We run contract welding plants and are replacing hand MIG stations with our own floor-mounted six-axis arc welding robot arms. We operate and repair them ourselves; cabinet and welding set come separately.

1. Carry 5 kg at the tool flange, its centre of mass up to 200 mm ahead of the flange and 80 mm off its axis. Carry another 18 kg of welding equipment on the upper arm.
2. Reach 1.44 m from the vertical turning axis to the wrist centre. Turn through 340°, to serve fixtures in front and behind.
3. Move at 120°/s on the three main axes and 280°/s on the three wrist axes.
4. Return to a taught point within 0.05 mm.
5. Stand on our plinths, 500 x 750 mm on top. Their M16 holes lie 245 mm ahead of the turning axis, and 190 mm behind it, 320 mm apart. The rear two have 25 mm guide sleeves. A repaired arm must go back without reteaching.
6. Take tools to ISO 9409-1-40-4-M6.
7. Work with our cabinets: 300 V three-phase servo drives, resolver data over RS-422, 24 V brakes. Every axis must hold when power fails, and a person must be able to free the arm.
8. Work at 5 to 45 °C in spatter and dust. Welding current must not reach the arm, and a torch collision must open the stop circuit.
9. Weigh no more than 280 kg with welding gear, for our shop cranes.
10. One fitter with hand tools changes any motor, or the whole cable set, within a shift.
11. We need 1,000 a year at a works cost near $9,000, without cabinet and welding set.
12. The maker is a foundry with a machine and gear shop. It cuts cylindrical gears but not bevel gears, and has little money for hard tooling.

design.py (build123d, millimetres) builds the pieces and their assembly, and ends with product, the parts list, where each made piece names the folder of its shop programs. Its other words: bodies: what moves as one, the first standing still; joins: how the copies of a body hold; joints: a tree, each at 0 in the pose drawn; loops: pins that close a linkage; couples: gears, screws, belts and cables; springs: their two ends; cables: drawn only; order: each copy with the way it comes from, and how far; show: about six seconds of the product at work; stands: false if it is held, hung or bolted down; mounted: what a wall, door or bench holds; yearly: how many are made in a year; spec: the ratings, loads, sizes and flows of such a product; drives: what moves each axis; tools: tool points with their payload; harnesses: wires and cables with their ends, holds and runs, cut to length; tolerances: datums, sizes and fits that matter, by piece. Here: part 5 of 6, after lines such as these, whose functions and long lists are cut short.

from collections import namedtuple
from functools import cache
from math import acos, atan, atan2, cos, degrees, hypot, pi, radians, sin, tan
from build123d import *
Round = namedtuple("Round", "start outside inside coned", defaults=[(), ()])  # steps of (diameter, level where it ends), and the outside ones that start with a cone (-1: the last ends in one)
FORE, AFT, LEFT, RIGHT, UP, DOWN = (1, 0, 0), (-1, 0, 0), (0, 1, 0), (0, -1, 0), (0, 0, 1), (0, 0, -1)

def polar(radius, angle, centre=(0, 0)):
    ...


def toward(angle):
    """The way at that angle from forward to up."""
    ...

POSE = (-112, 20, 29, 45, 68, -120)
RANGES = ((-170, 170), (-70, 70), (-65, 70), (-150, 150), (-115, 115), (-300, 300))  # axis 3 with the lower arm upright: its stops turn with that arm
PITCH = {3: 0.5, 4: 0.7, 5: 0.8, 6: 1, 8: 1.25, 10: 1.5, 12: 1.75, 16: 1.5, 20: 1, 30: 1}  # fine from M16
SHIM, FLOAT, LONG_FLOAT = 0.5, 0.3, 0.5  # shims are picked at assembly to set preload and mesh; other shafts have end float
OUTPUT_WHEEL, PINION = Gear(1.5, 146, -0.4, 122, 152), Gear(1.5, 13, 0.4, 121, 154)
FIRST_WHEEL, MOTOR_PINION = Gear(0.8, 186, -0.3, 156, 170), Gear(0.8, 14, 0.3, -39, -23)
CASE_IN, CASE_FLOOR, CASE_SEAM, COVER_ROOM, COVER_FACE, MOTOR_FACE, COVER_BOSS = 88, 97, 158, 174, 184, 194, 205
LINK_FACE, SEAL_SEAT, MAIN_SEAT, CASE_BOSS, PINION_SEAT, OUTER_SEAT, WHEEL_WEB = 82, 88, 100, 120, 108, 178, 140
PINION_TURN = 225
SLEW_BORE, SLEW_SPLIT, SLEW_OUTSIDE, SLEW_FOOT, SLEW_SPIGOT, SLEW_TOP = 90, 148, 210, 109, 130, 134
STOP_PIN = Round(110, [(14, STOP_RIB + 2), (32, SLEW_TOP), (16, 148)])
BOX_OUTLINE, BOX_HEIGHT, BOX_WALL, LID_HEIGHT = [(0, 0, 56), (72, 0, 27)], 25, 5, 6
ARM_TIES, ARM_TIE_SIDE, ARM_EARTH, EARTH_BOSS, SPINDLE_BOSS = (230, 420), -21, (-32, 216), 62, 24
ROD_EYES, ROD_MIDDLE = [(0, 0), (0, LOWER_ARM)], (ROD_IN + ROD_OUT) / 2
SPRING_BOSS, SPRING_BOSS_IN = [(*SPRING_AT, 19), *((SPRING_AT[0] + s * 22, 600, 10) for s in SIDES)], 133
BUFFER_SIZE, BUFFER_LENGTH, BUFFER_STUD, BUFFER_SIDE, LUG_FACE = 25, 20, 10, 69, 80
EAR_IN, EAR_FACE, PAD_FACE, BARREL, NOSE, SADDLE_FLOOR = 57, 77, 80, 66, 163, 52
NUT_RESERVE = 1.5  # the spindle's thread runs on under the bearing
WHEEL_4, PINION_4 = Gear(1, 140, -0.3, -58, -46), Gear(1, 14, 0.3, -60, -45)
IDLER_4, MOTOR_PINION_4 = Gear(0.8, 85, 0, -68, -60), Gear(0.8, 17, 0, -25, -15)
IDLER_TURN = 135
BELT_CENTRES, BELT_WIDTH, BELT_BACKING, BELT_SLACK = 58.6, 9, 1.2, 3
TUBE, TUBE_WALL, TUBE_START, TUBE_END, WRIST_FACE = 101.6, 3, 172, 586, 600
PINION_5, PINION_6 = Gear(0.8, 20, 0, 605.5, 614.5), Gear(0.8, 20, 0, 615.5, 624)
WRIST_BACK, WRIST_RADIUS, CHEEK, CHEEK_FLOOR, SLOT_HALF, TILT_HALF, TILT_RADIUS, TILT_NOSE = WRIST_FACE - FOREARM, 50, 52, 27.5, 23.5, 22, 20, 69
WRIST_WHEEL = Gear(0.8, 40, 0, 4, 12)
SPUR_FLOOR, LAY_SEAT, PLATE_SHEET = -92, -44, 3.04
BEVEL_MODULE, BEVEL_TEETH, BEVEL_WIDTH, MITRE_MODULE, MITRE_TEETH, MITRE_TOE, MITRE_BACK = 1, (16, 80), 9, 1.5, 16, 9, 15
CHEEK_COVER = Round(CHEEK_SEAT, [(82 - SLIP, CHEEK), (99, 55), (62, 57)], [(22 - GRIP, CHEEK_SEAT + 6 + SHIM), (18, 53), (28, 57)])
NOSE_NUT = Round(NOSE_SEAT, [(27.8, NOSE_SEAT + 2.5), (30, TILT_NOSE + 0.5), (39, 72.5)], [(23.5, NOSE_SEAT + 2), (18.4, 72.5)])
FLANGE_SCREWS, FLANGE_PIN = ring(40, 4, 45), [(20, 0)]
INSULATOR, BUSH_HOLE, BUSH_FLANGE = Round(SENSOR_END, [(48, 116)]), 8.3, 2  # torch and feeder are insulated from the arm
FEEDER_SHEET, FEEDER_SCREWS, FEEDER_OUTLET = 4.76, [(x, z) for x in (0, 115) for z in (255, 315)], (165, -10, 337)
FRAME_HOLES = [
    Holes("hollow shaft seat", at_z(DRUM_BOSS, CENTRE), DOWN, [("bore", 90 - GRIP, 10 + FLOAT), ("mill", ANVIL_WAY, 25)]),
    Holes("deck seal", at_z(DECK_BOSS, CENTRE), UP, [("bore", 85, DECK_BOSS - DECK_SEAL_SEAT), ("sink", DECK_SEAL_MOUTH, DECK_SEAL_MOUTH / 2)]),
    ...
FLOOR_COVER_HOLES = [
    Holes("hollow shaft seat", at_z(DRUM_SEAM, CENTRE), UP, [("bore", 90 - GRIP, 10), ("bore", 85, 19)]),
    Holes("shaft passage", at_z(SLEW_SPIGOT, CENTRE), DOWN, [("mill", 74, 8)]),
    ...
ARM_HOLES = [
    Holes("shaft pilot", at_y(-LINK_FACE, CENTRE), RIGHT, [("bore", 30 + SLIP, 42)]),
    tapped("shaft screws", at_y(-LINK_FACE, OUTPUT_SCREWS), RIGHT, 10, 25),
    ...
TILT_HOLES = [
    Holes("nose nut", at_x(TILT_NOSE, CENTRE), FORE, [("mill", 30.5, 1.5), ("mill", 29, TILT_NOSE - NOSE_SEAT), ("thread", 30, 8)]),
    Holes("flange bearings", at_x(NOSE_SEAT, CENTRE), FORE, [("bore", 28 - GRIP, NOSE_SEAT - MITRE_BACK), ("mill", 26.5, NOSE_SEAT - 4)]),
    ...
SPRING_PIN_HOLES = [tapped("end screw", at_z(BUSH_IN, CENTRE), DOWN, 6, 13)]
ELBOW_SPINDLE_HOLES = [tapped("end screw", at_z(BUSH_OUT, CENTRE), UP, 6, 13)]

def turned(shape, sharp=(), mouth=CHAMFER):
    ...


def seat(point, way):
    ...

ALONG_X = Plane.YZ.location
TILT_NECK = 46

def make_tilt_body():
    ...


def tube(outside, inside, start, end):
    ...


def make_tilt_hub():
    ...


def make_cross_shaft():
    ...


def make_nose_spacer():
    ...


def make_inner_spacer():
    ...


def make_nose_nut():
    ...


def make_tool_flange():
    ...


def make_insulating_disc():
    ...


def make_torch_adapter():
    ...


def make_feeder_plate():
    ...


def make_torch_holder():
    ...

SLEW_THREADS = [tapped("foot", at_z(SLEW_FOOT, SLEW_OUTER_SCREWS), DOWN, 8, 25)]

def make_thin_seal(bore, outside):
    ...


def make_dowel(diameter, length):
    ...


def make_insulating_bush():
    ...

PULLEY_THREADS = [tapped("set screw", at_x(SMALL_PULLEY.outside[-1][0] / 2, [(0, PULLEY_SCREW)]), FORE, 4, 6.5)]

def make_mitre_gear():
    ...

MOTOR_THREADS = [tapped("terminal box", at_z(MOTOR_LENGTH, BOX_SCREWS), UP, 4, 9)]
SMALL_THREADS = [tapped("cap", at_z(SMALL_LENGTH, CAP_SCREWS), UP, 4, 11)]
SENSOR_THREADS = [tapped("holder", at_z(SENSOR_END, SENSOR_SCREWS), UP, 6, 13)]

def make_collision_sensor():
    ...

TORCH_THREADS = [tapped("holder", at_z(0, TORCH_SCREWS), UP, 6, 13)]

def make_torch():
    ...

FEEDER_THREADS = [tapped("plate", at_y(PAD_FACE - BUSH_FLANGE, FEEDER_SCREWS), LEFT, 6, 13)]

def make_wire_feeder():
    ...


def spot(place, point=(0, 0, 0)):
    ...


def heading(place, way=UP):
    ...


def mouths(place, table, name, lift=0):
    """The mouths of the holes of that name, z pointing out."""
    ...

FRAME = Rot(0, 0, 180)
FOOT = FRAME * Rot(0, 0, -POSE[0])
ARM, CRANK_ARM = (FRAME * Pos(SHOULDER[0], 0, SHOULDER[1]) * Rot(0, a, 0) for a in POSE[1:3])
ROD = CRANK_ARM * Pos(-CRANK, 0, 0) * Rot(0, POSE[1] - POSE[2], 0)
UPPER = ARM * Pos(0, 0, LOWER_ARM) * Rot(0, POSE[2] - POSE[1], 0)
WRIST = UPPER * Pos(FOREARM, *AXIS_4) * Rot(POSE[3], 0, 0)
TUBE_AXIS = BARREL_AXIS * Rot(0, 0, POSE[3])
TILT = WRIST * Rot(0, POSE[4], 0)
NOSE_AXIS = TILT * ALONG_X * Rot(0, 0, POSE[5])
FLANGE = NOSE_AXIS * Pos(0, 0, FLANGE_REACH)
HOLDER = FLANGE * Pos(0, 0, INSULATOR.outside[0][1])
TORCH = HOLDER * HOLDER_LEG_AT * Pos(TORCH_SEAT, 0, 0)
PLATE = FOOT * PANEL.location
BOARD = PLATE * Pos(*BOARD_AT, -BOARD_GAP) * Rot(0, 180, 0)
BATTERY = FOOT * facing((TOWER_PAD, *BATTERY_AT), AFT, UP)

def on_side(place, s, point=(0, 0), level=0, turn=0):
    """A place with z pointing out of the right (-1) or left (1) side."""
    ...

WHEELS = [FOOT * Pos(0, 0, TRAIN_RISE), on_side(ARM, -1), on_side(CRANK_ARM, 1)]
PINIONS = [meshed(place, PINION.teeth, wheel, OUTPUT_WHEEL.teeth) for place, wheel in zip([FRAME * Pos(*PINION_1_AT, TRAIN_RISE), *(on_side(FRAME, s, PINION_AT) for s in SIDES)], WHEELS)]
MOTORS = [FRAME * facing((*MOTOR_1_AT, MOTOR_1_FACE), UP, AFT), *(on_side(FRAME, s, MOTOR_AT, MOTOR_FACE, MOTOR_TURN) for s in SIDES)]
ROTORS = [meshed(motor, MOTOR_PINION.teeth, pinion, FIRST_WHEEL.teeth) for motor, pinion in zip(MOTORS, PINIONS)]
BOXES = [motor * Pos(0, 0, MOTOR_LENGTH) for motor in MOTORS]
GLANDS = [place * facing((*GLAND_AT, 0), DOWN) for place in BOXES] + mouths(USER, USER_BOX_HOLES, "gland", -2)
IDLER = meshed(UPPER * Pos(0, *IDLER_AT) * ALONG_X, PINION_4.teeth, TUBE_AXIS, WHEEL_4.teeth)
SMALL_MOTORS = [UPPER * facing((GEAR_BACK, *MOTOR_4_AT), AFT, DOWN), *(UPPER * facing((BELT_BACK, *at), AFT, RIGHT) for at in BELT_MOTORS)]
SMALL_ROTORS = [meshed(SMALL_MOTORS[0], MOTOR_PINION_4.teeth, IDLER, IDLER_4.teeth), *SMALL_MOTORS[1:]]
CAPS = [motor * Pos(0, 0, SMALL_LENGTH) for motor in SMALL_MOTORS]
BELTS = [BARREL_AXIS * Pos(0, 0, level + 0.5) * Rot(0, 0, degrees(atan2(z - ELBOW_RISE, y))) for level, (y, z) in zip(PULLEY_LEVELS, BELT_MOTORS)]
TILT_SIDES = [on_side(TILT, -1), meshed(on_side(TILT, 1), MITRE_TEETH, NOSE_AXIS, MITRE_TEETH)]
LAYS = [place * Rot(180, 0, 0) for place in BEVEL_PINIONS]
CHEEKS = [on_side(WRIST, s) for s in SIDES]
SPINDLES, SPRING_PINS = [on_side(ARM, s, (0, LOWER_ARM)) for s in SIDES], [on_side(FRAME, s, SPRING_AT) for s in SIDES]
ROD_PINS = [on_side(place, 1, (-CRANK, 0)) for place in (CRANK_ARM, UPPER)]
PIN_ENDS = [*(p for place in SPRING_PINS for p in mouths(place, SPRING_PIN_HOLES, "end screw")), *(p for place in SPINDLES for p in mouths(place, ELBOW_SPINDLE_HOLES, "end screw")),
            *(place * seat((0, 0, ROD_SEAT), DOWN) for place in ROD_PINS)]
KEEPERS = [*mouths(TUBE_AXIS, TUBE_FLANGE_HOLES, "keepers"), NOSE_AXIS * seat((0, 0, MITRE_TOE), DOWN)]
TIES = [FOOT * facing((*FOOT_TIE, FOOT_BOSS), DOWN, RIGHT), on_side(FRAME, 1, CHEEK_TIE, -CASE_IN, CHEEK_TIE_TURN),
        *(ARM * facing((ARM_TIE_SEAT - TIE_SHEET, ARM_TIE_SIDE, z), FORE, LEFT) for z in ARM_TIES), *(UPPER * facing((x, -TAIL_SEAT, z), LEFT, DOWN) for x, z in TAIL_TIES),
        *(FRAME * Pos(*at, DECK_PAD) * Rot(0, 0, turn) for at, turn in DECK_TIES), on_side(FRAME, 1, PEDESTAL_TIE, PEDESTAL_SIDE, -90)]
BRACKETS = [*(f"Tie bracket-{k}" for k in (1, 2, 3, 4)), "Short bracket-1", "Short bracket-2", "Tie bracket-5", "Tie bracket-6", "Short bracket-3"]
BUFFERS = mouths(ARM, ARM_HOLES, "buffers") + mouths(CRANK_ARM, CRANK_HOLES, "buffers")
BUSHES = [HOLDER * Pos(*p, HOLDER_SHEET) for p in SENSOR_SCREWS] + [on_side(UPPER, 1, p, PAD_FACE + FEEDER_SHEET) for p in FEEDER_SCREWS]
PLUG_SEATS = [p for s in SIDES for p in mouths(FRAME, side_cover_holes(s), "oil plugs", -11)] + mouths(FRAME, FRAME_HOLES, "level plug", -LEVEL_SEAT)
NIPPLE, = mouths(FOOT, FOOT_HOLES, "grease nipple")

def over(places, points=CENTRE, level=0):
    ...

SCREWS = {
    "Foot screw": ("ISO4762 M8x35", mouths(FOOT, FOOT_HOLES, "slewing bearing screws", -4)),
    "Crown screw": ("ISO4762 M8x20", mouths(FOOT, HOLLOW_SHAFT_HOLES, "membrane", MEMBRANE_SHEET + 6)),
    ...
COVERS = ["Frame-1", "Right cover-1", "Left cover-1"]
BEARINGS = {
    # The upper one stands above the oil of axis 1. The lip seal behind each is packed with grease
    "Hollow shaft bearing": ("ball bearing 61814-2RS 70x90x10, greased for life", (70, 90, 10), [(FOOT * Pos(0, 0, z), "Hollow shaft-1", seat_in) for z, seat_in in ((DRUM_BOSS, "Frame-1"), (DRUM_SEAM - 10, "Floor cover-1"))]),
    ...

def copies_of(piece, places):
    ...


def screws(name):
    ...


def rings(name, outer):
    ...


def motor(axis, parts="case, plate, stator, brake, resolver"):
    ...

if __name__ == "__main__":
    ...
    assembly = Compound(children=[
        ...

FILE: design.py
        *copies_of(make_thin_seal(35, 42), over(CHEEKS, level=SLOT_HALF)),  # Wrist seal
        *copies_of(turned(Round(0, [(28, 4)], [(24, 2.5), (0, 4)])), over(CHEEKS, level=CHEEK_COVER.inside[1][1])),  # Sealing cap
        TILT * make_tilt_body(),  # Tilt body-1
        TILT_SIDES[0] * make_tilt_hub(),  # Tilt hub-1
        TILT_SIDES[1] * make_cross_shaft(),  # Cross shaft-1
        *copies_of(make_mitre_gear(), [TILT_SIDES[1], NOSE_AXIS]),  # Mitre gear
        *copies_of(tube(18, 10.1, 0, SHIM), over([TILT_SIDES[1], NOSE_AXIS], level=MITRE_BACK - SHIM)),  # Mitre shim
        TILT * ALONG_X * make_nose_spacer(),  # Nose spacer-1
        NOSE_AXIS * make_inner_spacer(),  # Inner spacer-1
        TILT * ALONG_X * make_nose_nut(),  # Nose nut-1
        NOSE_AXIS * make_tool_flange(),  # Tool flange-1
        FLANGE * Pos(*FLANGE_PIN[0], -6) * make_dowel(6, 12),  # Flange pin-1
        FLANGE * make_torch_adapter(),  # Torch adapter-1
        FLANGE * make_collision_sensor(),  # Collision sensor-1
        FLANGE * make_insulating_disc(),  # Insulating disc-1
        *copies_of(make_insulating_bush(), BUSHES),  # Insulating bush
        *copies_of(tube(18, 6.4, 0, BUSH_FLANGE), mouths(UPPER, FEEDER_THREADS, "plate")),  # Insulating washer
        HOLDER * make_torch_holder(),  # Torch holder-1
        TORCH * make_torch(),  # Torch-1
        on_side(UPPER, -1, level=-PAD_FACE - FEEDER_SHEET) * make_feeder_plate(),  # Feeder plate-1
        UPPER * make_wire_feeder(),  # Wire feeder-1
        *rings("Hollow shaft bearing", False),  # Hollow shaft bearing inner
        *rings("Hollow shaft bearing", True),  # Hollow shaft bearing outer
        *rings("Pinion bearing", False),  # Pinion bearing inner
        *rings("Pinion bearing", True),  # Pinion bearing outer
        *rings("Deck bearing", False),  # Deck bearing inner
        *rings("Deck bearing", True),  # Deck bearing outer
        *rings("Shoulder bearing", False),  # Shoulder bearing inner
        *rings("Shoulder bearing", True),  # Shoulder bearing outer
        *rings("Cover bearing", False),  # Cover bearing inner
        *rings("Cover bearing", True),  # Cover bearing outer
        *rings("Support bearing", False),  # Support bearing inner
        *rings("Support bearing", True),  # Support bearing outer
        *rings("Elbow bearing", False),  # Elbow bearing inner
        *rings("Elbow bearing", True),  # Elbow bearing outer
        *rings("Rod bearing", False),  # Rod bearing inner
        *rings("Rod bearing", True),  # Rod bearing outer
        *rings("Forearm bearing", False),  # Forearm bearing inner
        *rings("Forearm bearing", True),  # Forearm bearing outer
        *rings("Idler bearing", False),  # Idler bearing inner
        *rings("Idler bearing", True),  # Idler bearing outer
        *rings("Axis 5 shaft bearing", False),  # Axis 5 shaft bearing inner
        *rings("Axis 5 shaft bearing", True),  # Axis 5 shaft bearing outer
        *rings("Axis 6 shaft bearing", False),  # Axis 6 shaft bearing inner
        *rings("Axis 6 shaft bearing", True),  # Axis 6 shaft bearing outer
        *rings("Lay shaft bearing", False),  # Lay shaft bearing inner
        *rings("Lay shaft bearing", True),  # Lay shaft bearing outer
        *rings("Bevel pinion bearing", False),  # Bevel pinion bearing inner
        *rings("Bevel pinion bearing", True),  # Bevel pinion bearing outer
        *rings("Cheek bearing", False),  # Cheek bearing inner
        *rings("Cheek bearing", True),  # Cheek bearing outer
        *rings("Cross shaft bearing", False),  # Cross shaft bearing inner
        *rings("Cross shaft bearing", True),  # Cross shaft bearing outer
        *rings("Tilt body bearing", False),  # Tilt body bearing inner
        *rings("Tilt body bearing", True),  # Tilt body bearing outer
        *screws("Foot screw"),  # Foot screw
        *screws("Crown screw"),  # Crown screw
        *screws("Fixed wheel screw"),  # Fixed wheel screw
        *screws("Belly screw"),  # Belly screw
        *screws("Panel screw"),  # Panel screw
        *screws("Socket screw"),  # Socket screw
        *screws("Board screw"),  # Board screw
        *screws("Battery screw"),  # Battery screw
        *screws("Earth screw"),  # Earth screw
        *screws("Slewing screw"),  # Slewing screw
        *screws("Floor cover screw"),  # Floor cover screw
        *screws("Side cover screw"),  # Side cover screw
        *screws("Plug screw"),  # Plug screw
        *screws("Main motor screw"),  # Main motor screw
        *screws("Box screw"),  # Box screw
        *screws("Lid screw"),  # Lid screw
        *screws("Output screw"),  # Output screw
        *screws("Tie screw"),  # Tie screw
        *screws("End screw"),  # End screw
        *screws("Axis 4 wheel screw"),  # Axis 4 wheel screw
        *screws("Gear cover screw"),  # Gear cover screw
        *screws("Belt housing screw"),  # Belt housing screw
        *screws("Through screw"),  # Through screw
        *screws("Wrist motor screw"),  # Wrist motor screw
        *screws("Belt motor screw"),  # Belt motor screw
        *screws("Pulley set screw"),  # Pulley set screw
        *screws("Keeper screw"),  # Keeper screw
        *screws("Cap screw"),  # Cap screw
        *screws("Tail screw"),  # Tail screw
        *screws("User box screw"),  # User box screw
        *screws("Feeder plate screw"),  # Feeder plate screw
        *screws("Feeder screw"),  # Feeder screw
        *screws("Wrist screw"),  # Wrist screw
        *screws("Bearing plate screw"),  # Bearing plate screw
        *screws("Cheek screw"),  # Cheek screw
        *screws("Grease plug"),  # Grease plug
        *screws("Tilt hub screw"),  # Tilt hub screw
        *screws("Bevel screw"),  # Bevel screw
        *screws("Plate earth screw"),  # Plate earth screw
        *screws("Equipment screw"),  # Equipment screw
        *screws("Cable cover screw"),  # Cable cover screw
        *screws("Tube screw"),  # Tube screw
        *screws("Sensor set screw"),  # Sensor set screw
        *screws("Adapter screw"),  # Adapter screw
        *screws("Holder screw"),  # Holder screw
        *screws("Torch screw"),  # Torch screw
    ])


# The product
def some(piece, first, count=1):
    return [f"{piece}-{k}" for k in range(first, first + count)]


def batch(piece, k, count):
    """The k-th set of so many copies."""
    return some(piece, (k - 1) * count + 1, count)


def every(*names):
    return [copy for name in names for copy in some(name, 1, len(SCREWS[name][1]))]


def one(names, k=1):
    return [f"{name}-{k}" for name in names.split(", ")]


def made(material, finish, names):
    return {name: {"folder": name.lower().replace(" ", "_"), "material": material, "finish": finish} for name in names.split(", ")}


def bought(name, grams, finish="steel", material="steel", threads=()):
    return {"bought": name, "grams": grams, "finish": finish, "material": material, **({"threads": threads} if threads else {})}


def thread(size, start, end, male=True):
    return {"male": male, "d": size, "pitch": PITCH[size], "from": [0, 0, start], "to": [0, 0, end]}


def threads_of(table):
    return [{"male": False, "d": size, "pitch": PITCH[size], "from": list(p), "to": list(Vector(p) - Vector(holes.way) * depth)} for holes in table for how, size, depth in holes.steps if how in ("tap", "thread") for p in holes.at]


ORANGE = "#e8551c paint"
MAIN_MOTOR = "AC servo motor 0.9 kW 3 N m 3000 rpm 300 V 3.5 A with resolver and 24 V brake 5 N m, pinion cut on its shaft, FKM shaft seal for running in oil"
AXIS_1_MOTOR = MAIN_MOTOR + ", long nose"
WRIST_MOTOR = "AC servo motor 0.2 kW 0.7 N m 3000 rpm 300 V 1.2 A with resolver and 24 V brake 1.2 N m"
SLEWING_BEARING = "crossed roller bearing 90x210x25 (RU148 size), sealed on both sides, inner ring counterbored, outer ring tapped M8, with greasing holes"
SPINDLE_THREADS, SPRING_PIN_THREADS = [thread(16, SPINDLE_BOSS, 43), thread(20, 88, EAR_FACE - NUT_RESERVE)], [thread(16, SPRING_BOSS_IN, CASE_SEAM + 1)]
STOP_PIN_THREADS, NOSE_NUT_THREADS = [thread(16, STOP_PIN.outside[-1][1], SLEW_TOP + 2.3)], [thread(30, NOSE_NUT.outside[0][1], TILT_NOSE - 1)]
PIECES = {
    **made("cast iron", ORANGE, "Foot, Frame, Floor cover, Right cover, Left cover"),
    **made("ductile iron", ORANGE, "Crank"),
    **made("aluminium A356", ORANGE, "Lower arm, Link rod, Elbow housing, Gear cover, Belt housing, User box, Wrist housing, Terminal box, Terminal lid"),  # tempered to T6 at the foundry
    **made("PA6-GF30", "#e8551c plastic", "Motor cap"),

    **made("mild steel S235", ORANGE, "Connector plate, Belly plate, User box back, Cable cover"),
    **made("mild steel S235", "#5d6874 paint", "Feeder plate"),
    **made("mild steel S235", "zinc steel", "Bearing plate"),
    **made("mild steel S235", "steel", "Brim ring"),
    **made("steel DC01", "steel", "Bevel shim"),
    **made("structural steel S355", "blackened steel", "Stop pin, Nose nut"),
    **made("structural steel S355", "zinc steel", "Tie bracket, Torch holder"),
    **made("structural steel S355", ORANGE, "Forearm spindle, Forearm tube, Tube flange, Lifting eye, Tail plate, Short bracket"),
    **made("stainless steel 304", "stainless steel", "Membrane"),
    **made("case-hardening steel 16MnCr5", "steel", "Fixed gear, Output gear, Pinion shaft, First gear, Idler shaft, Axis 5 pinion"),
    **made("alloy steel 42CrMo4", "steel", "Hollow shaft, Shoulder shaft, Axis 4 gear, Motor pinion, Idler gear, Axis 6 pinion, Wrist gear, Elbow spindle, Rod pin, Spring pin, Axis 5 shaft, Axis 6 shaft, Lay shaft, Tilt hub, Cross shaft, Tool flange"),
    **made("steel C45", "steel", "Clamp ring, End washer, Nose spacer, Inner spacer, Lay spacer"),
    **made("aluminium 6061-T6", "aluminium", "Torch adapter"),
    **made("aluminium 6061-T6", ORANGE, "Cheek cover"),
    **made("aluminium 7075-T6", ORANGE, "Tilt body"),
    **made("acetal (POM)", "black plastic", "Cable liner"),
    **made("phenolic laminate", "#5a3a22 plastic", "Insulating disc"),
    **made("phosphor bronze", "bronze", "Spring bush"),
    **made("spring steel", "#c8481c paint", "Balancing spring"),
    **made("FR4", "green", "Measuring board"),
    **{name: {"bought": size} for name, (size, _) in SCREWS.items()},
    **{f"{name} {part}": {"bought": kind} if kind.startswith("BEARING") else bought(kind, round((outside ** 2 - bore ** 2) * width * (0.0012 if part == "inner" else 0.0035))) for name, (kind, (bore, outside, width), _) in BEARINGS.items() for part in ("inner", "outer")},
    "Slewing bearing inner": bought(SLEWING_BEARING, 1800),
    "Slewing bearing outer": bought(SLEWING_BEARING, 3100, threads=threads_of(SLEW_THREADS)),
    **{f"{kind} motor {part}": bought(name, *more) for kind, name in (("Axis 1", AXIS_1_MOTOR), ("Main", MAIN_MOTOR)) for part, *more in (
        ("case", 1500, ORANGE, "aluminium", threads_of(MOTOR_THREADS)), ("plate", 1, "aluminium", "aluminium"), ("stator", 1700, "copper"), ("rotor", 1100), ("brake", 750, "blackened steel"), ("resolver", 80, "black plastic"))},
    "Wrist motor case": bought(WRIST_MOTOR, 850, ORANGE, "aluminium", threads_of(SMALL_THREADS)),
    "Wrist motor plate": bought(WRIST_MOTOR, 1, "aluminium", "aluminium"),
    "Wrist motor stator": bought(WRIST_MOTOR, 900, "copper"),
    "Wrist motor rotor": bought(WRIST_MOTOR, 420),
    "Wrist motor brake": bought(WRIST_MOTOR, 350, "blackened steel"),
    "Wrist motor resolver": bought(WRIST_MOTOR, 80, "black plastic"),
    "Cover dowel": {"bought": "ISO2338 8x20"},
    "Fixed gear pin": bought("slotted spring pin ISO 8752 8x20", 5, "blackened steel"),
    "Output pin": bought("hardened pull dowel ISO 8735 8x70", 26),  # its puller thread is left off
    "Small dowel": {"bought": "ISO2338 5x12"},
    "Cover diamond pin": bought("hardened diamond locating pin 8x20", 7),
    "Small diamond pin": bought("hardened diamond locating pin 5x12", 2),
    "Flange pin": {"bought": "ISO2338 6x12"},
    "Key": bought("parallel key DIN 6885 A 5x5x15", 3),
    "Lock nut": bought("bearing lock nut KM4 M20x1", 19, threads=[thread(20, 0, 6, False)]),
    "Eye washer": bought("large washer 6.4x35x1.5", 11, "zinc steel"),  # wider than the spring's eye, so that a broken spring stays on its pin
    "Rod pin washer": bought("hardened washer DIN 6340 13x35x5", 32, ORANGE),
    "Rod pin bolt": {"bought": "ISO4017 M12x20", "finish": ORANGE},
    "Crown pin": bought("slotted spring pin ISO 8752 6x20", 3, "blackened steel"),
    "Tilt hub pin": bought("slotted spring pin ISO 8752 4x24", 1.5, "blackened steel"),
    "Cross shaft pin": bought("slotted spring pin ISO 8752 4x14", 1, "blackened steel"),
    "Insulating bush": bought("insulating shoulder bush 6.2x8x4.5, flange 14x2", 0.5, "#5a3a22 plastic", "phenolic laminate"),
    "Insulating washer": bought("insulating washer 6.4x18x2", 0.6, "#5a3a22 plastic", "phenolic laminate"),
    "Belt motor washer": {"bought": "ISO7089 M4"},
    "Keeper washer": bought("large washer DIN 9021 4.3x12x1", 1, "zinc steel"),
    "Lay shim": bought("bearing shim ring 19x22x0.5", 0.4),
    "Cover shim": bought("shim ring DIN 988 37x47x0.5", 3),
    "Cheek shim": bought("shim ring DIN 988 16x22x0.5", 1),
    "Mitre shim": bought("shim ring 10x18x0.5", 1),
    "Forearm shim": bought("bearing shim ring 90x100x0.5", 6),
    "Motor O-ring": {"bought": "ORING 60x2"},  # FKM
    "Plug washer": bought("copper sealing washer DIN 7603 16x20x1.5", 1, "copper", "copper"),
    "Wrist seal": bought("radial shaft seal G 35x42x4 NBR", 3, "black rubber", "rubber NBR"),
    "Elbow seal": bought("radial shaft seal G 26x34x4 NBR", 2, "black rubber", "rubber NBR"),
    "Sealing disc": bought("Nilos sealing ring 32004 XAV", 3, "zinc steel"),
    "Lead grommet": bought("slit two-hole cable grommet, for 5 to 6.5 mm", 12, "black rubber", "rubber EPDM"),
    "Motor pulley": bought("flanged toothed pulley HTD 18-3M-09, bore 8", 11, "aluminium", "aluminium", threads_of(PULLEY_THREADS)),
    "Axis 5 pulley": bought("toothed pulley HTD 90-3M-09, bore 16 with a flat", 140, "aluminium", "aluminium"),
    "Axis 6 pulley": bought("toothed pulley HTD 90-3M-09, bore 8 with a flat", 145, "aluminium", "aluminium"),
    "Oil plug": bought("screw plug DIN 908 M16x1.5", 22, ORANGE, threads=[thread(16, 0, -10)]),
    "Shaft seal": bought("radial shaft seal 70x85x8 FKM", 25, "brown rubber", "rubber FKM"),
    "Slewing seal": bought("V-ring seal VL-140 NBR", 14, "black rubber", "rubber NBR"),
    "Grease nipple": bought("grease nipple DIN 71412 A M6x1", 3, "zinc steel", threads=[thread(6, 0, -5.5)]),
    "Cable boot": bought("slit conical cable grommet for a 40 hole and a 20 bundle, flame-retardant", 9, "black rubber", "rubber CR"),
    "Forearm seal": bought("radial shaft seal 85x100x9 NBR", 32, "black rubber", "rubber NBR"),
    "Sealing cap": bought("bore sealing cap 28x4 NBR", 4, "black rubber", "rubber NBR"),
    "Rod seal": bought("radial shaft seal G 30x40x4 NBR", 3, "black rubber", "rubber NBR"),
    "Rod cap": bought("bore sealing cap 47x7 NBR", 10, "black rubber", "rubber NBR"),
    "Stop buffer": bought("polyurethane buffer 25x20, 90 Shore A, on a steel plate with stud M8x10", 22, "black rubber", "TPU", [thread(8, 0, -BUFFER_STUD)]),
    "Stop sleeve": bought("polyurethane buffer sleeve 13x40x18, 90 Shore A", 23, "black rubber", "TPU"),
    "Belt": bought("toothed belt HTD 300-3M-9, 3 mm pitch", 8, "black rubber", "rubber CR"),
    "Bevel pinion": bought("hardened and lapped bevel pinion, module 1, 16 teeth", 8),
    "Bevel gear": bought("hardened and lapped bevel gear, module 1, 80 teeth", 210),
    "Mitre gear": bought("hardened and lapped mitre gear, module 1.5, 16 teeth", 13),
    "Cable gland": bought("split cable gland M16x1.5 for 8 to 10 mm", 20, "nickel", "brass", [thread(16, 0, -BOX_WALL)]),
    "User gland": bought("split cable gland M16x1.5 for 5 to 7 mm", 20, "nickel", "brass", [thread(16, 0, -BOX_WALL)]),
    "Power socket": bought("heavy-duty bulkhead connector size 16B, 40 crimp pins 10 A 500 V", 190, "grey paint", "aluminium"),
    "Signal socket": bought("M23 panel socket, 12 pins, keyed, thread M20x1", 45, "nickel", "brass", [thread(20, 0, -10)]),
    "Measuring socket": bought("M17 panel socket, 8 pins, keyed, thread M16x1.5", 25, "nickel", "brass", [thread(16, 0, -10)]),
    "Brake release button": bought("push button 16 mm, 24 V 5 A, momentary", 15, "black plastic", "brass", [thread(16, 0, -12)]),
    "Button guard": bought("guard collar for a 16 mm push button, 28x18", 9, "aluminium", "aluminium"),
    "Button nut": bought("lock nut M16x1.5", 5, "nickel", "brass", [thread(16, 0, 4, False)]),
    "Board spacer": bought("spacer sleeve 3.2x6x10", 1, "nickel", "brass"),
    "Backup battery": bought("primary lithium backup battery 7.2 V 2.4 Ah, fused, in a flanged case with leads", 55, "black plastic", "ABS"),
    "Collision sensor": bought("spring-loaded torch collision sensor with normally closed switch 24 V 0.1 A and lead, stud M12", 520, "aluminium", "aluminium", [thread(12, 14, 1), *threads_of(SENSOR_THREADS)]),
    "Torch": bought("air-cooled robot MIG torch 350 A with swan neck", 950, "#55585c paint", "brass", threads_of(TORCH_THREADS)),
    "Wire feeder": bought("four-roll robot wire feeder", 5500, "#3c4148 paint", "aluminium", threads_of(FEEDER_THREADS)),
}
for name, planned in (("Elbow spindle", SPINDLE_THREADS + threads_of(ELBOW_SPINDLE_HOLES)), ("Spring pin", SPRING_PIN_THREADS + threads_of(SPRING_PIN_HOLES)), ("Lower arm", threads_of(ARM_HOLES)), ("Frame", threads_of(FRAME_HOLES)),
                      ("Stop pin", STOP_PIN_THREADS), ("Floor cover", threads_of(FLOOR_COVER_HOLES)), ("Nose nut", NOSE_NUT_THREADS), ("Tilt body", threads_of(TILT_HOLES))):
    PIECES[name]["threads"] = planned
for name in ("Side cover screw", "Main motor screw", "Lid screw", "Gear cover screw", "Wrist motor screw", "Belt motor screw", "Belt motor washer", "Cheek screw", "Lock nut", "Tie screw"):
    PIECES[name]["finish"] = ORANGE
for name in ("Equipment screw", "Tube screw"):
    PIECES[name]["finish"] = "blackened steel"


def tie_bracket(k):
    return [BRACKETS[k - 1], *batch("Tie screw", k, 2)]


BODIES = {
    "foot": one("Foot, Belly plate, Connector plate, Power socket, Brake release button, Button guard, Button nut, Measuring board, Backup battery, Earth screw, Membrane, Brim ring, Clamp ring, Hollow shaft, Cable liner, Fixed gear, Slewing bearing outer")
    + one("Measuring socket, Signal socket, Plate earth screw, Grease nipple") + some("Fixed gear pin", 1, 4) + some("Board spacer", 1, 4) + some("Crown pin", 1, 4) + tie_bracket(1) + every("Foot screw", "Crown screw", "Fixed wheel screw", "Belly screw", "Panel screw", "Socket screw", "Board screw", "Battery screw"),
    "frame": COVERS + one("Floor cover, Slewing bearing inner, Slewing seal, Stop pin, Stop sleeve, Cable cover, Cable boot") + some("Cover dowel", 1, 3) + some("Cover diamond pin", 1, 3) + some("Shaft seal", 1, 4) + [c for k in (2, 7, 8, 9) for c in tie_bracket(k)]
    + [c for k in (1, 2, 3) for c in motor(k) + one("Terminal box, Terminal lid, Cable gland, Motor O-ring, Oil plug, Plug washer", k)]
    + [c for k in (1, 2) for c in one("Cover shim, Lifting eye, Spring pin, Spring bush, Eye washer, End screw, Balancing spring", k)]  # the bushes rock on their pins with the springs
    + every("Slewing screw", "Floor cover screw", "Side cover screw", "Plug screw", "Equipment screw", "Cable cover screw", "Main motor screw", "Box screw", "Lid screw"),
    "lower arm": one("Lower arm, Shoulder shaft, Output gear") + batch("Output screw", 1, 8) + batch("Output pin", 1, 4) + [c for k in (1, 2) for c in one("Elbow spindle, Sealing disc, Lock nut, Stop buffer", k)] + ["Earth screw-2"]
    + [c for k in (3, 4) for c in one("Spring bush, Eye washer, End screw", k) + tie_bracket(k)],
    "crank": one("Crank, Rod pin, Rod pin washer, Rod pin bolt, End washer") + one("Shoulder shaft, Output gear", 2) + batch("Output screw", 2, 8) + batch("Output pin", 2, 4) + some("Stop buffer", 3, 2) + ["End screw-5"],
    "rod": one("Link rod") + some("Rod seal", 1, 2) + some("Rod cap", 1, 2),
    "upper arm": one("Elbow housing, Gear cover, Belt housing, User box, User box back, Tail plate, Forearm seal, Forearm shim, Feeder plate, Wire feeder") + ["Signal socket-2", "User gland-1", "End screw-6"] + one("Rod pin, Rod pin washer, Rod pin bolt, End washer", 2)
    + some("Belt", 1, 2) + some("Elbow seal", 1, 2) + some("Insulating bush", 3, 4) + some("Insulating washer", 1, 4)
    + [c for k in (1, 2, 3) for c in motor(k + 3) + one("Motor cap, Lead grommet", k)] + tie_bracket(5) + tie_bracket(6) + some("Belt motor washer", 1, 8)
    + every("Gear cover screw", "Belt housing screw", "Through screw", "Wrist motor screw", "Belt motor screw", "Cap screw", "Tail screw", "User box screw", "Feeder plate screw", "Feeder screw") + one("Small dowel, Small diamond pin"),
    "forearm": one("Forearm tube, Forearm spindle, Tube flange, Axis 4 gear, Wrist housing, Bearing plate") + [c for k in (1, 2) for c in one("Cheek cover, Cheek shim, Sealing cap, Wrist seal, Keeper washer, Keeper screw", k)] + one("Small dowel, Small diamond pin", 2)
    + some("Lay spacer", 1, 2) + some("Lay shim", 1, 4) + every("Axis 4 wheel screw", "Tube screw", "Wrist screw", "Bearing plate screw", "Cheek screw", "Grease plug"),
    "tilt body": one("Tilt body, Tilt hub, Bevel shim, Bevel gear, Nose spacer, Nose nut") + some("Tilt hub pin", 1, 2) + every("Tilt hub screw"),
    "flange": one("Tool flange, Inner spacer, Flange pin, Torch adapter, Collision sensor, Insulating disc, Torch holder, Torch") + one("Mitre gear, Mitre shim", 2) + some("Insulating bush", 1, 2)
    + one("Keeper washer, Keeper screw", 3) + every("Adapter screw", "Sensor set screw", "Holder screw", "Torch screw"),
    **{f"pinion {k}": one("Pinion shaft, Key, First gear", k) for k in (1, 2, 3)},
    **{f"rotor {k}": motor(k, "rotor") for k in (1, 2, 3)},
    "idler": one("Idler shaft, Idler gear"),
    "rotor 4": one("Wrist motor rotor, Motor pinion"),
    **{f"rotor {k}": [f"Wrist motor rotor-{k - 3}", *one("Motor pulley, Pulley set screw", k - 4)] for k in (5, 6)},
    **{f"shaft {k}": one(f"Axis {k} shaft, Axis {k} pulley, Axis {k} pinion") for k in (5, 6)},
    **{f"lay shaft {k}": one("Lay shaft, Wrist gear, Bevel pinion", k - 4) for k in (5, 6)},
    "cross shaft": one("Cross shaft, Mitre gear, Mitre shim") + one("Bevel gear, Bevel shim", 2) + some("Cross shaft pin", 1, 2) + every("Bevel screw"),
}
# Round dowels, spring pins and seals are drawn without their oversize, and the bearings' rings have transition fits between shoulders
PRESSED = [
    *((pin, "Frame-1") for k in (1, 2, 3) for pin in one("Cover dowel, Cover diamond pin", k)), ("Flange pin-1", "Tool flange-1"),
    *((pin, host) for k, host in enumerate(one("Elbow housing, Tube flange"), 1) for pin in one("Small dowel, Small diamond pin", k)),
    *zip(some("Shaft seal", 1, 4), ["Frame-1", "Floor cover-1", "Frame-1", "Frame-1"]), ("Forearm seal-1", "Elbow housing-1"),
    *(one("First gear, Pinion shaft", k) for k in (1, 2, 3)), ("Rod pin-1", "Crank-1"), ("Rod pin-2", "Elbow housing-1"),
    *((copy, "Link rod-1") for copy in some("Rod seal", 1, 2) + some("Rod cap", 1, 2)),
    one("Idler gear, Idler shaft"), one("Motor pinion, Wrist motor rotor"),  # pressed with the rotor's rear end on the anvil
    *(one(f"Axis {k} {part}, Axis {k} shaft") for k in (5, 6) for part in ("pulley", "pinion")),
    *(one(pair, k) for k in (1, 2) for pair in ("Wrist gear, Lay shaft", "Bevel pinion, Lay shaft", "Sealing cap, Cheek cover")), *((seal, "Wrist housing-1") for seal in some("Wrist seal", 1, 2)),
    ("Mitre gear-1", "Cross shaft-1"), ("Mitre gear-2", "Tool flange-1"), ("Slewing seal-1", "Floor cover-1"), ("Stop sleeve-1", "Stop pin-1"), ("Cable liner-1", "Hollow shaft-1"),
    *((pin, f"Shoulder shaft-{k}") for k in (1, 2) for pin in batch("Output pin", k, 4)),
    *((copy, host) for name, count, hosts in (("Elbow seal", 2, "Elbow housing"), ("Crown pin", 4, "Hollow shaft, Clamp ring"), ("Fixed gear pin", 4, "Hollow shaft, Fixed gear"), ("Tilt hub pin", 2, "Tilt body, Tilt hub"), ("Cross shaft pin", 2, "Cross shaft"))
      for copy in some(name, 1, count) for host in one(hosts)),
]
# These rings slide on their shafts or in their seats, to be set, to float, or because a hub clamps them
SLIDING = ["Deck bearing outer-1", "Idler bearing outer-1", "Idler bearing outer-2", "Elbow bearing inner-1", "Elbow bearing inner-2", "Support bearing inner-1", "Axis 5 shaft bearing inner-2", "Axis 6 shaft bearing inner-2", "Lay shaft bearing inner-1", "Lay shaft bearing inner-2"]
for name, (_, _, fitted) in BEARINGS.items():
    for k, (_, *hosts) in enumerate(fitted, 1):
        for part, host in zip(("inner", "outer"), hosts):
            next(body for body in BODIES.values() if host in body).append(f"{name} {part}-{k}")
            PRESSED.append((f"{name} {part}-{k}", host))


def hinge(name, on, moves, place, way=UP, level=0, **more):
    return {"name": name, "type": "hinge", "on": on, "moves": moves, "at": spot(place, Vector(way) * level), "axis": heading(place, way), **more}


def travel(axis):
    return [limit - POSE[axis - 1] for limit in RANGES[axis - 1]]


def geared(follows, drive, ratio, *between, **more):
    return {"follows": follows, "drive": drive, "ratio": ratio, "between": list(between), **more}


JOINTS = [
    hinge("axis 1", "foot", "frame", FRAME, UP, SLEW_FOOT + 14, range=travel(1)),
    hinge("axis 2", "frame", "lower arm", ARM, LEFT, range=travel(2), after={"axis 3": -POSE[2]}),
    hinge("axis 3", "frame", "crank", CRANK_ARM, LEFT, MAIN_SEAT, range=travel(3), after={"axis 2": -POSE[1]}),
    hinge("elbow", "lower arm", "upper arm", UPPER, LEFT),
    hinge("rod", "crank", "rod", ROD, LEFT, ROD_MIDDLE),
    hinge("axis 4", "upper arm", "forearm", TUBE_AXIS, range=travel(4)),
    hinge("axis 5", "forearm", "tilt body", WRIST, LEFT, range=travel(5)),
    hinge("axis 6", "tilt body", "flange", NOSE_AXIS, UP, TILT_NECK, range=travel(6)),
    *(hinge(f"pinion {k}", "frame", f"pinion {k}", place, UP, PINION.end) for k, place in enumerate(PINIONS, 1)),
    *(hinge(f"rotor {k}", "frame" if k < 4 else "upper arm", f"rotor {k}", place, UP, 60) for k, place in enumerate(ROTORS + SMALL_ROTORS, 1)),
    hinge("idler", "upper arm", "idler", IDLER, UP, PINION_4.start),
    *(hinge(f"shaft {k}", "forearm", f"shaft {k}", TUBE_AXIS, UP, WRIST_FACE) for k in (5, 6)),
    *(hinge(f"lay shaft {k}", "forearm", f"lay shaft {k}", place, UP, SPUR_FLOOR) for k, place in enumerate(LAYS, 5)),
    hinge("cross shaft", "tilt body", "cross shaft", WRIST, LEFT),
]
BEVEL_RATIO = BEVEL_TEETH[1] / BEVEL_TEETH[0]
COUPLES = [
    *(geared(f"pinion {k}", f"axis {k}", sense * OUTPUT_WHEEL.teeth / PINION.teeth, f"Pinion shaft-{k}", wheel) for k, sense, wheel in ((1, 1, "Fixed gear-1"), (2, 1, "Output gear-1"), (3, -1, "Output gear-2"))),
    *(geared(f"rotor {k}", f"pinion {k}", -FIRST_WHEEL.teeth / MOTOR_PINION.teeth, *motor(k, "rotor"), f"First gear-{k}") for k in (1, 2, 3)),
    geared("idler", "axis 4", -WHEEL_4.teeth / PINION_4.teeth, "Idler shaft-1", "Axis 4 gear-1"),
    geared("rotor 4", "idler", IDLER_4.teeth / MOTOR_PINION_4.teeth, "Motor pinion-1", "Idler gear-1"),
    geared("lay shaft 5", "axis 5", -BEVEL_RATIO, "Bevel pinion-1", "Bevel gear-1"),
    geared("cross shaft", "axis 6", -1, "Mitre gear-1", "Mitre gear-2"),
    geared("lay shaft 6", "cross shaft", BEVEL_RATIO, "Bevel pinion-2", "Bevel gear-2"),  # it follows axis 5 as well, as the wheel turns with the tilt body too
    *(geared(f"shaft {k}", f"lay shaft {k}", -WRIST_WHEEL.teeth / PINION_5.teeth, f"Axis {k} pinion-1", f"Wrist gear-{k - 4}") for k in (5, 6)),
    *({"follows": f"rotor {k}", "drive": f"shaft {k}", "between": [f"Motor pulley-{k - 4}", f"Axis {k} pulley-1"], "belt": f"Belt-{k - 4}"} for k in (5, 6)),
]


def put(copies, place, way=UP, distance=60):
    return {"put": one(copies) if isinstance(copies, str) else copies, "from": heading(place, way), "travel": distance}


def drive_in(name, k=1, count=0):
    size, places = SCREWS[name]
    count = count or len(places)
    return put(batch(name, k, count), places[(k - 1) * count], UP, int(size.split("x")[1]) + 20)


def fit(name, k, way, distance=40):
    return put(one(f"{name} inner, {name} outer", k), BEARINGS[name][2][k - 1][0], way, distance)


def group(name, steps, place, way, distance):
    return [{"group": name, "steps": steps}, put([f"@{name}"], place, way, distance)]


def start(copy):
    return {"put": [copy]}


def pinion_steps(k):
    return [start(f"Pinion shaft-{k}"), put(some("Key", k), PINIONS[k - 1], FORE, 20), put(some("First gear", k), PINIONS[k - 1])]


def main_motor_steps(k):
    place = MOTORS[k - 1]
    return [put(some("Motor O-ring", k), place), put(motor(k) + motor(k, "rotor"), place), drive_in("Main motor screw", k, 4), put(some("Terminal box", k), place), drive_in("Box screw", k, 3)]


def tie_steps(k, way=UP, distance=70):
    return [put([BRACKETS[k - 1]], TIES[k - 1], way, distance), drive_in("Tie screw", k, 2)]


def end_steps(k):
    washers = some("Eye washer", 1, 4) + some("End washer", 1, 2)
    return [put([washers[k - 1]], PIN_ENDS[k - 1], UP, 15), put(some("End screw", k), PIN_ENDS[k - 1], UP, 15)]


def rod_pin_steps(k):
    place = ROD_PINS[k - 1]
    return [put(some("Rod pin", k), place, DOWN, 30), put(some("Rod pin washer", k), place), put(some("Rod pin bolt", k), place)]


def buffer_steps(*copies):
    return [put(some("Stop buffer", k), BUFFERS[k - 1], UP, 20) for k in copies]


def plug_steps(k):
    return [put(some(piece, k), PLUG_SEATS[k - 1]) for piece in ("Plug washer", "Oil plug")]


def shoulder_steps(k):
    """The right (1) or left (2) gear case, filled from outside. Inner rings and dowels are pressed in at the bench, and the two shafts go in together, in mesh."""
    out = WHEELS[k]
    cover = [start(COVERS[k]), put(some("Cover shim", k), out, DOWN), fit("Cover bearing", k, DOWN), put(some("Pinion bearing outer", 2 * k + 1), out, DOWN), *plug_steps(k), drive_in("Equipment screw", k, 3)]
    pinion = [*pinion_steps(k + 1), put(some("Pinion bearing inner", 2 * k), out, DOWN), put(some("Pinion bearing inner", 2 * k + 1), out)]
    shafts = [start(f"Shoulder shaft-{k}"), put(some("Output gear", k), out, UP, 90), put(batch("Output pin", k, 4), out, UP, 100), put(some("Shoulder bearing inner", k), out, DOWN, 90),
              *group(f"pinion {k + 1}", pinion, FRAME, toward(PINION_TURN), 90)]
    return [drive_in("Plug screw", k, 4), put(some("Shaft seal", k + 2), out, UP, 90), put(some("Shoulder bearing outer", k), out, UP, 80), put(some("Pinion bearing outer", 2 * k), out, UP, 70),
            *group(f"shoulder shaft {k}", shafts, out, UP, 140), drive_in("Output screw", k, 8), put(one("Cover dowel, Cover diamond pin", k + 1), out),
            *group(f"cover {k}", cover, out, UP, 60), drive_in("Side cover screw", k, 10), *main_motor_steps(k + 1),
            put(some("Lifting eye", k), out), put(some("Spring pin", k), out, UP, 80), put(some("Spring bush", k), out, DOWN, 18)]


# Axis 1's gears are built up on the bench, where each inner ring is pressed on with the shaft's own end on the anvil. The pinion goes into mesh from the side.
HOLLOW_SHAFT_STEPS = [
    start("Hollow shaft-1"), put("Fixed gear", FRAME, DOWN), drive_in("Fixed wheel screw"), put(some("Fixed gear pin", 1, 4), FRAME), put("Cable liner", FRAME, UP, 140),
    *group("pinion 1", [*pinion_steps(1), fit("Deck bearing", 1, UP), put("Pinion bearing inner", FRAME, DOWN)], FRAME, AFT, 90),
    *group("floor cover", [start("Floor cover-1"), put(["Shaft seal-2"], FRAME), fit("Hollow shaft bearing", 2, UP), put("Pinion bearing outer", FRAME)], FRAME, DOWN, 50),
]
# Covers, lids, the connector plate and the shoulder shafts' faces go on with liquid gasket. Axis 4, elbow, rod and wrist are greased.
# Axes 1 to 3 are filled with oil for life: axis 1 up to its level plug, axes 2 and 3 with 2.7 litres each, up to their shafts, which leaves air for the oil to swell into.
FRAME_STEPS = [
    start("Frame-1"), fit("Hollow shaft bearing", 1, DOWN, 80), put("Cover dowel, Cover diamond pin", FRAME, DOWN),
    *group("hollow shaft", HOLLOW_SHAFT_STEPS, FRAME, DOWN, 110),  # the ram bears on the shaft's end, and a sleeve through the seal's seat backs the inner ring
    drive_in("Floor cover screw"), put("Shaft seal", FRAME), put("Slewing seal", FRAME, DOWN),
    put("Slewing bearing inner, Slewing bearing outer", FRAME, DOWN), drive_in("Slewing screw"), put("Brim ring", FRAME, DOWN), put("Membrane", FRAME, DOWN), put("Clamp ring", FRAME, DOWN), put(some("Crown pin", 1, 4), FRAME, DOWN), drive_in("Crown screw"),
    put("Stop pin", FRAME, DOWN), put("Stop sleeve", FRAME, DOWN), *plug_steps(3), put("Cable cover", FRAME), drive_in("Cable cover screw"), *tie_steps(2), *tie_steps(7), *tie_steps(8), *tie_steps(9),
]
PLATE_STEPS = [start("Connector plate-1"), put("Button guard", PLATE), put("Power socket, Brake release button, Measuring socket, Signal socket", PLATE), drive_in("Socket screw"), put("Button nut", BOARD), drive_in("Plate earth screw"),
               put(some("Board spacer", 1, 4), BOARD), put("Measuring board", BOARD), drive_in("Board screw")]
ARM_STEPS = [start("Lower arm-1"), fit("Support bearing", 1, UP), put(["Earth screw-2"], ARM, AFT, 110), *tie_steps(3, DOWN), *tie_steps(4, DOWN), *buffer_steps(1, 2)]


def lay_steps(k):
    """Gear and pinion are pressed on at the bench, with the shaft itself on the anvil; the finished shaft then goes sideways into the plate's fork."""
    place = LAYS[k - 1]
    steps = [start(f"Lay shaft-{k}"), fit("Bevel pinion bearing", k, UP), put(some("Bevel pinion", k), place), put(some("Lay spacer", k), place, DOWN, 80), put(some("Lay shim", k + 2), place, DOWN),
             fit("Lay shaft bearing", k, DOWN), put(some("Wrist gear", k), place, DOWN)]
    return group(f"lay shaft {k}", steps, WRIST, (RIGHT, LEFT)[k - 1], 40)


def keeper_steps(k):
    return [put(some("Keeper washer", k), KEEPERS[k - 1]), drive_in("Keeper screw", k, 1)]


def belt_motor_steps(k):
    """The motor goes in near the large pulley, so that its own passes into the belt, and is then drawn outward."""
    place, name = SMALL_MOTORS[k], f"motor {k + 4}"
    steps = [{"put": motor(k + 4) + motor(k + 4, "rotor")}, put(some("Motor pulley", k), UPPER, FORE), drive_in("Pulley set screw", k, 1)]
    return [{"group": name, "steps": steps}, {"put": [f"@{name}"], "path": [heading(BELTS[k - 1], (-BELT_SLACK, 0, 0)), heading(place, (0, 0, 60))]},
            put(batch("Belt motor washer", k, 4), place), drive_in("Belt motor screw", k, 4)]


def cheek_cover_steps(k):
    """The cover is pressed on by its bearing's inner ring, through the hole that the cap closes afterwards."""
    return group(f"cheek {k}", [start(f"Cheek cover-{k}"), put(some("Cheek shim", k), CHEEKS[k - 1], DOWN), fit("Cheek bearing", k, DOWN)], CHEEKS[k - 1], UP, 30)


def cheek_steps(k):
    return [drive_in("Cheek screw", k, 6), put(some("Sealing cap", k), CHEEKS[k - 1]), drive_in("Grease plug", k, 1)]


WRIST_STEPS = [
    start("Wrist housing-1"), put(some("Lay shim", 1, 2), WRIST, AFT, 100), fit("Axis 6 shaft bearing", 2, DOWN),
    *group("lay shafts", [start("Bearing plate-1"), *lay_steps(1), *lay_steps(2)], WRIST, AFT, 100), drive_in("Bearing plate screw"),  # pushed home by the plate, through the outer rings
]
TILT_STEPS = [
    *(put(some("Wrist seal", k), cheek) for k, cheek in enumerate(CHEEKS, 1)), *group("tilt body", [start("Tilt body-1"), fit("Cross shaft bearing", 1, DOWN)], TILT, FORE, 90),
    put("Tilt hub", WRIST, RIGHT), put("Bevel shim", WRIST, RIGHT), put("Bevel gear", WRIST, RIGHT), put(some("Tilt hub pin", 1, 2), WRIST, RIGHT), drive_in("Tilt hub screw"),
    *group("cross shaft", [start("Cross shaft-1"), fit("Tilt body bearing", 1, DOWN, 50), put("Mitre shim", WRIST, RIGHT), put("Mitre gear", WRIST, RIGHT),
                           put(["Bevel shim-2"], WRIST, LEFT), put(["Bevel gear-2"], WRIST, LEFT), put(some("Cross shaft pin", 1, 2), WRIST, LEFT), drive_in("Bevel screw"), *cheek_cover_steps(2)], WRIST, LEFT, 90),
    *cheek_cover_steps(1), *cheek_steps(1), *cheek_steps(2),
    *group("flange", [start("Tool flange-1"), put("Nose nut", TILT, AFT, 80), fit("Tilt body bearing", 2, DOWN, 70), put("Inner spacer", TILT, AFT), put("Nose spacer", TILT, AFT), fit("Tilt body bearing", 3, DOWN),
                      put(["Mitre shim-2"], TILT, AFT), put(["Mitre gear-2"], TILT, AFT), *keeper_steps(3)], TILT, FORE, 80),  # its nut is run in with a spanner from the side
]
IDLER_STEPS = [start("Idler shaft-1"), put("Idler gear", UPPER, AFT), fit("Idler bearing", 1, UP), fit("Idler bearing", 2, DOWN)]
UPPER_STEPS = [
    start("Elbow housing-1"), *rod_pin_steps(2), *(put(some("Elbow seal", k), out) for k, out in enumerate(SPINDLES, 1)),
    fit("Forearm bearing", 1, UP), put("Forearm seal", UPPER, FORE), put("Forearm shim", UPPER, AFT), fit("Forearm bearing", 2, DOWN, 60),
    *group("forearm", [start("Forearm tube-1"), put("Forearm spindle", UPPER, AFT), put("Tube flange", UPPER, FORE), drive_in("Tube screw")], UPPER, FORE, 230),
    *group("axis 4 gears", [start("Axis 4 gear-1"), *group("idler", IDLER_STEPS, UPPER, (0, *polar(1, IDLER_TURN)), 50)], UPPER, AFT, 60), drive_in("Axis 4 wheel screw"), put("Small dowel, Small diamond pin", UPPER, AFT),
    *group("gear cover", [start("Gear cover-1"), fit("Axis 5 shaft bearing", 1, UP)], UPPER, AFT, 40), drive_in("Gear cover screw"),
    *group("shaft 5", [start("Axis 5 shaft-1"), fit("Axis 5 shaft bearing", 2, UP), put("Axis 5 pinion", UPPER, FORE)], UPPER, FORE, 720), *keeper_steps(1), *keeper_steps(2), put("Axis 5 pulley", UPPER, AFT),
    *group("shaft 6", [start("Axis 6 shaft-1"), put("Axis 6 pinion", UPPER, FORE)], UPPER, FORE, 750), put("Belt", UPPER, AFT), put("Axis 6 pulley", UPPER, AFT), put(["Belt-2"], UPPER, AFT),
    *group("belt housing", [start("Belt housing-1"), fit("Axis 6 shaft bearing", 1, UP)], UPPER, AFT, 50), drive_in("Belt housing screw"), drive_in("Through screw"),
    *group("motor 4", [{"put": motor(4) + motor(4, "rotor")}, put("Motor pinion", UPPER, FORE)], UPPER, AFT, 60), drive_in("Wrist motor screw"), *belt_motor_steps(1), *belt_motor_steps(2),
    put(one("Small dowel, Small diamond pin", 2), UPPER, FORE), *group("wrist", WRIST_STEPS, UPPER, FORE, 60), put(every("Wrist screw"), WRIST, FORE, 190), *TILT_STEPS,
    *group("tail", [start("Tail plate-1"), *tie_steps(5), *tie_steps(6)], UPPER, RIGHT, 80), drive_in("Tail screw"),
]
# The foot stands on an open trestle until the belly plate is on.
ORDER = [
    start("Foot-1"), put("Grease nipple", NIPPLE, UP, 20), *group("frame", FRAME_STEPS, FRAME, UP, 150), drive_in("Foot screw"), *tie_steps(1), put("Backup battery", BATTERY, UP, 130), drive_in("Battery screw"), drive_in("Earth screw", 1, 1),
    *group("crank", [start("Crank-1"), *rod_pin_steps(1), *buffer_steps(3, 4)], CRANK_ARM, AFT, 300), *group("lower arm", ARM_STEPS, ARM, UP, 300),
    *shoulder_steps(1), *shoulder_steps(2), *main_motor_steps(1), *group("upper arm", UPPER_STEPS, UPPER, UP, 150),
    *(step for k, out in enumerate(SPINDLES, 1) for step in (put(some("Elbow spindle", k), out), fit("Elbow bearing", k, UP, 60), put(some("Sealing disc", k), out), put(some("Lock nut", k), out), put(some("Spring bush", k + 2), out))),
    {"group": "rod", "steps": [start("Link rod-1"), fit("Rod bearing", 1, DOWN), fit("Rod bearing", 2, DOWN), *(put(some("Rod seal", k), place) for k, place in enumerate(ROD_PINS, 1))]},
    {"put": ["@rod"], "path": [heading(UPPER, leg) for leg in ((0, -24, 0), (0, 0, -42), (-300, 0, 0))]}, *end_steps(5), *end_steps(6),
    *(put(some("Rod cap", k), PIN_ENDS[k + 3], UP, 15) for k in (1, 2)),
    put(some("Balancing spring", 1, 2), ARM, FORE, 100), *(step for k in (1, 2, 3, 4) for step in end_steps(k)),  # with the arm upright each is stretched with 70 N and hooked on its bushes
    *group("user box", [start("User box-1"), put(["Signal socket-2"], UPPER, FORE)], UPPER, RIGHT, 60), put("User gland", UPPER, DOWN, 20), put("User box back", UPPER, UP, 120), drive_in("User box screw"),  # the back slides in once the box is wired
    *(step for k in (1, 2, 3) for step in (put(some("Cable gland", k), GLANDS[k - 1], UP, 20), put(some("Lead grommet", k), CAPS[k - 1]))), put("Cable boot", FRAME, UP, 20),
    *group("connector plate", PLATE_STEPS, PLATE, UP, 60), drive_in("Panel screw"),
    *(step for k in (1, 2, 3) for step in (put(some("Terminal lid", k), BOXES[k - 1]), drive_in("Lid screw", k, 4), put(some("Motor cap", k), CAPS[k - 1]), put(batch("Cap screw", k, 2), CAPS[k - 1]))),
    put("Belly plate", FOOT, DOWN), drive_in("Belly screw"),
    put("Feeder plate", UPPER, LEFT), drive_in("Feeder plate screw"), put(some("Insulating bush", 3, 4), UPPER, LEFT), put(some("Insulating washer", 1, 4), UPPER, RIGHT), put("Wire feeder", UPPER, RIGHT), drive_in("Feeder screw"),
    put("Flange pin", FLANGE), put("Torch adapter", FLANGE), drive_in("Adapter screw"), put("Collision sensor", FLANGE), drive_in("Sensor set screw"),
    put("Insulating disc", FLANGE), put("Torch holder", FLANGE), put(some("Insulating bush", 1, 2), FLANGE), drive_in("Holder screw"), put("Torch", TORCH, FORE), drive_in("Torch screw"),
]


# Tolerances. Bearing seats are drawn with their grip, so that JS7 and js5 on the drawn sizes are K7 and k5 on the nominal ones.
GENERAL, POSITION, FRAME_POSITION, GEAR_POSITION = "ISO 2768-mK", 0.07, 0.06, 0.05  # closer for the seats that set gears' centres


def bore_fit(d):
    return "JS7" if d < round(d) else "H7"

def hole_fits(table, position):
    """Every bored seat and reamed hole."""
    return [{"at": spot(seat(p, holes.way), (0, 0, -top - 2)), "d": d, "size": bore_fit(d), **({"position": position} if how == "bore" or "dowels" in holes.name else {})}
            for holes in table if "sync" not in holes.name for (how, d, _), top in zip(holes.steps, [0, *(depth for *_, depth in holes.steps)]) if how in ("bore", "ream") for p in holes.at]


def round_fit(d, level, size, **more):
    return {"at": [0, d / 2, level], "d": d, "size": size, **more}


def housing_tolerances(table, position, *more):
    """From the face and the holes that locate the piece."""
    bored = next(holes for holes in table if holes.steps[0][0] == "bore")
    register = next((holes for holes in table if "dowels" in holes.name), bored)
    places, radius = [seat(p, register.way) for p in register.at], register.steps[0][1] / 2
    return {"general": GENERAL, "datums": [spot(places[0], (radius + 1.5, 0, 0)), *(spot(place, (radius, 0, -2)) for place in places)], "features": [*hole_fits(table, position), *more]}


def turned_tolerances(shape, outside="", inside="", holes=(), broached=0):
    """A fit for each step in turn, or a dash; broached: what a D-shaped bore has under its size."""
    features = hole_fits(holes, POSITION)
    for steps, fits, under in ((shape.outside, outside, 0), (shape.inside, inside, broached)):
        features += [round_fit(d - under, (begin + finish) / 2, size) for (d, finish), begin, size in zip(steps, [shape.start, *(level for _, level in steps)], fits.split()) if size != "-"]
    return {"general": GENERAL, "features": features}
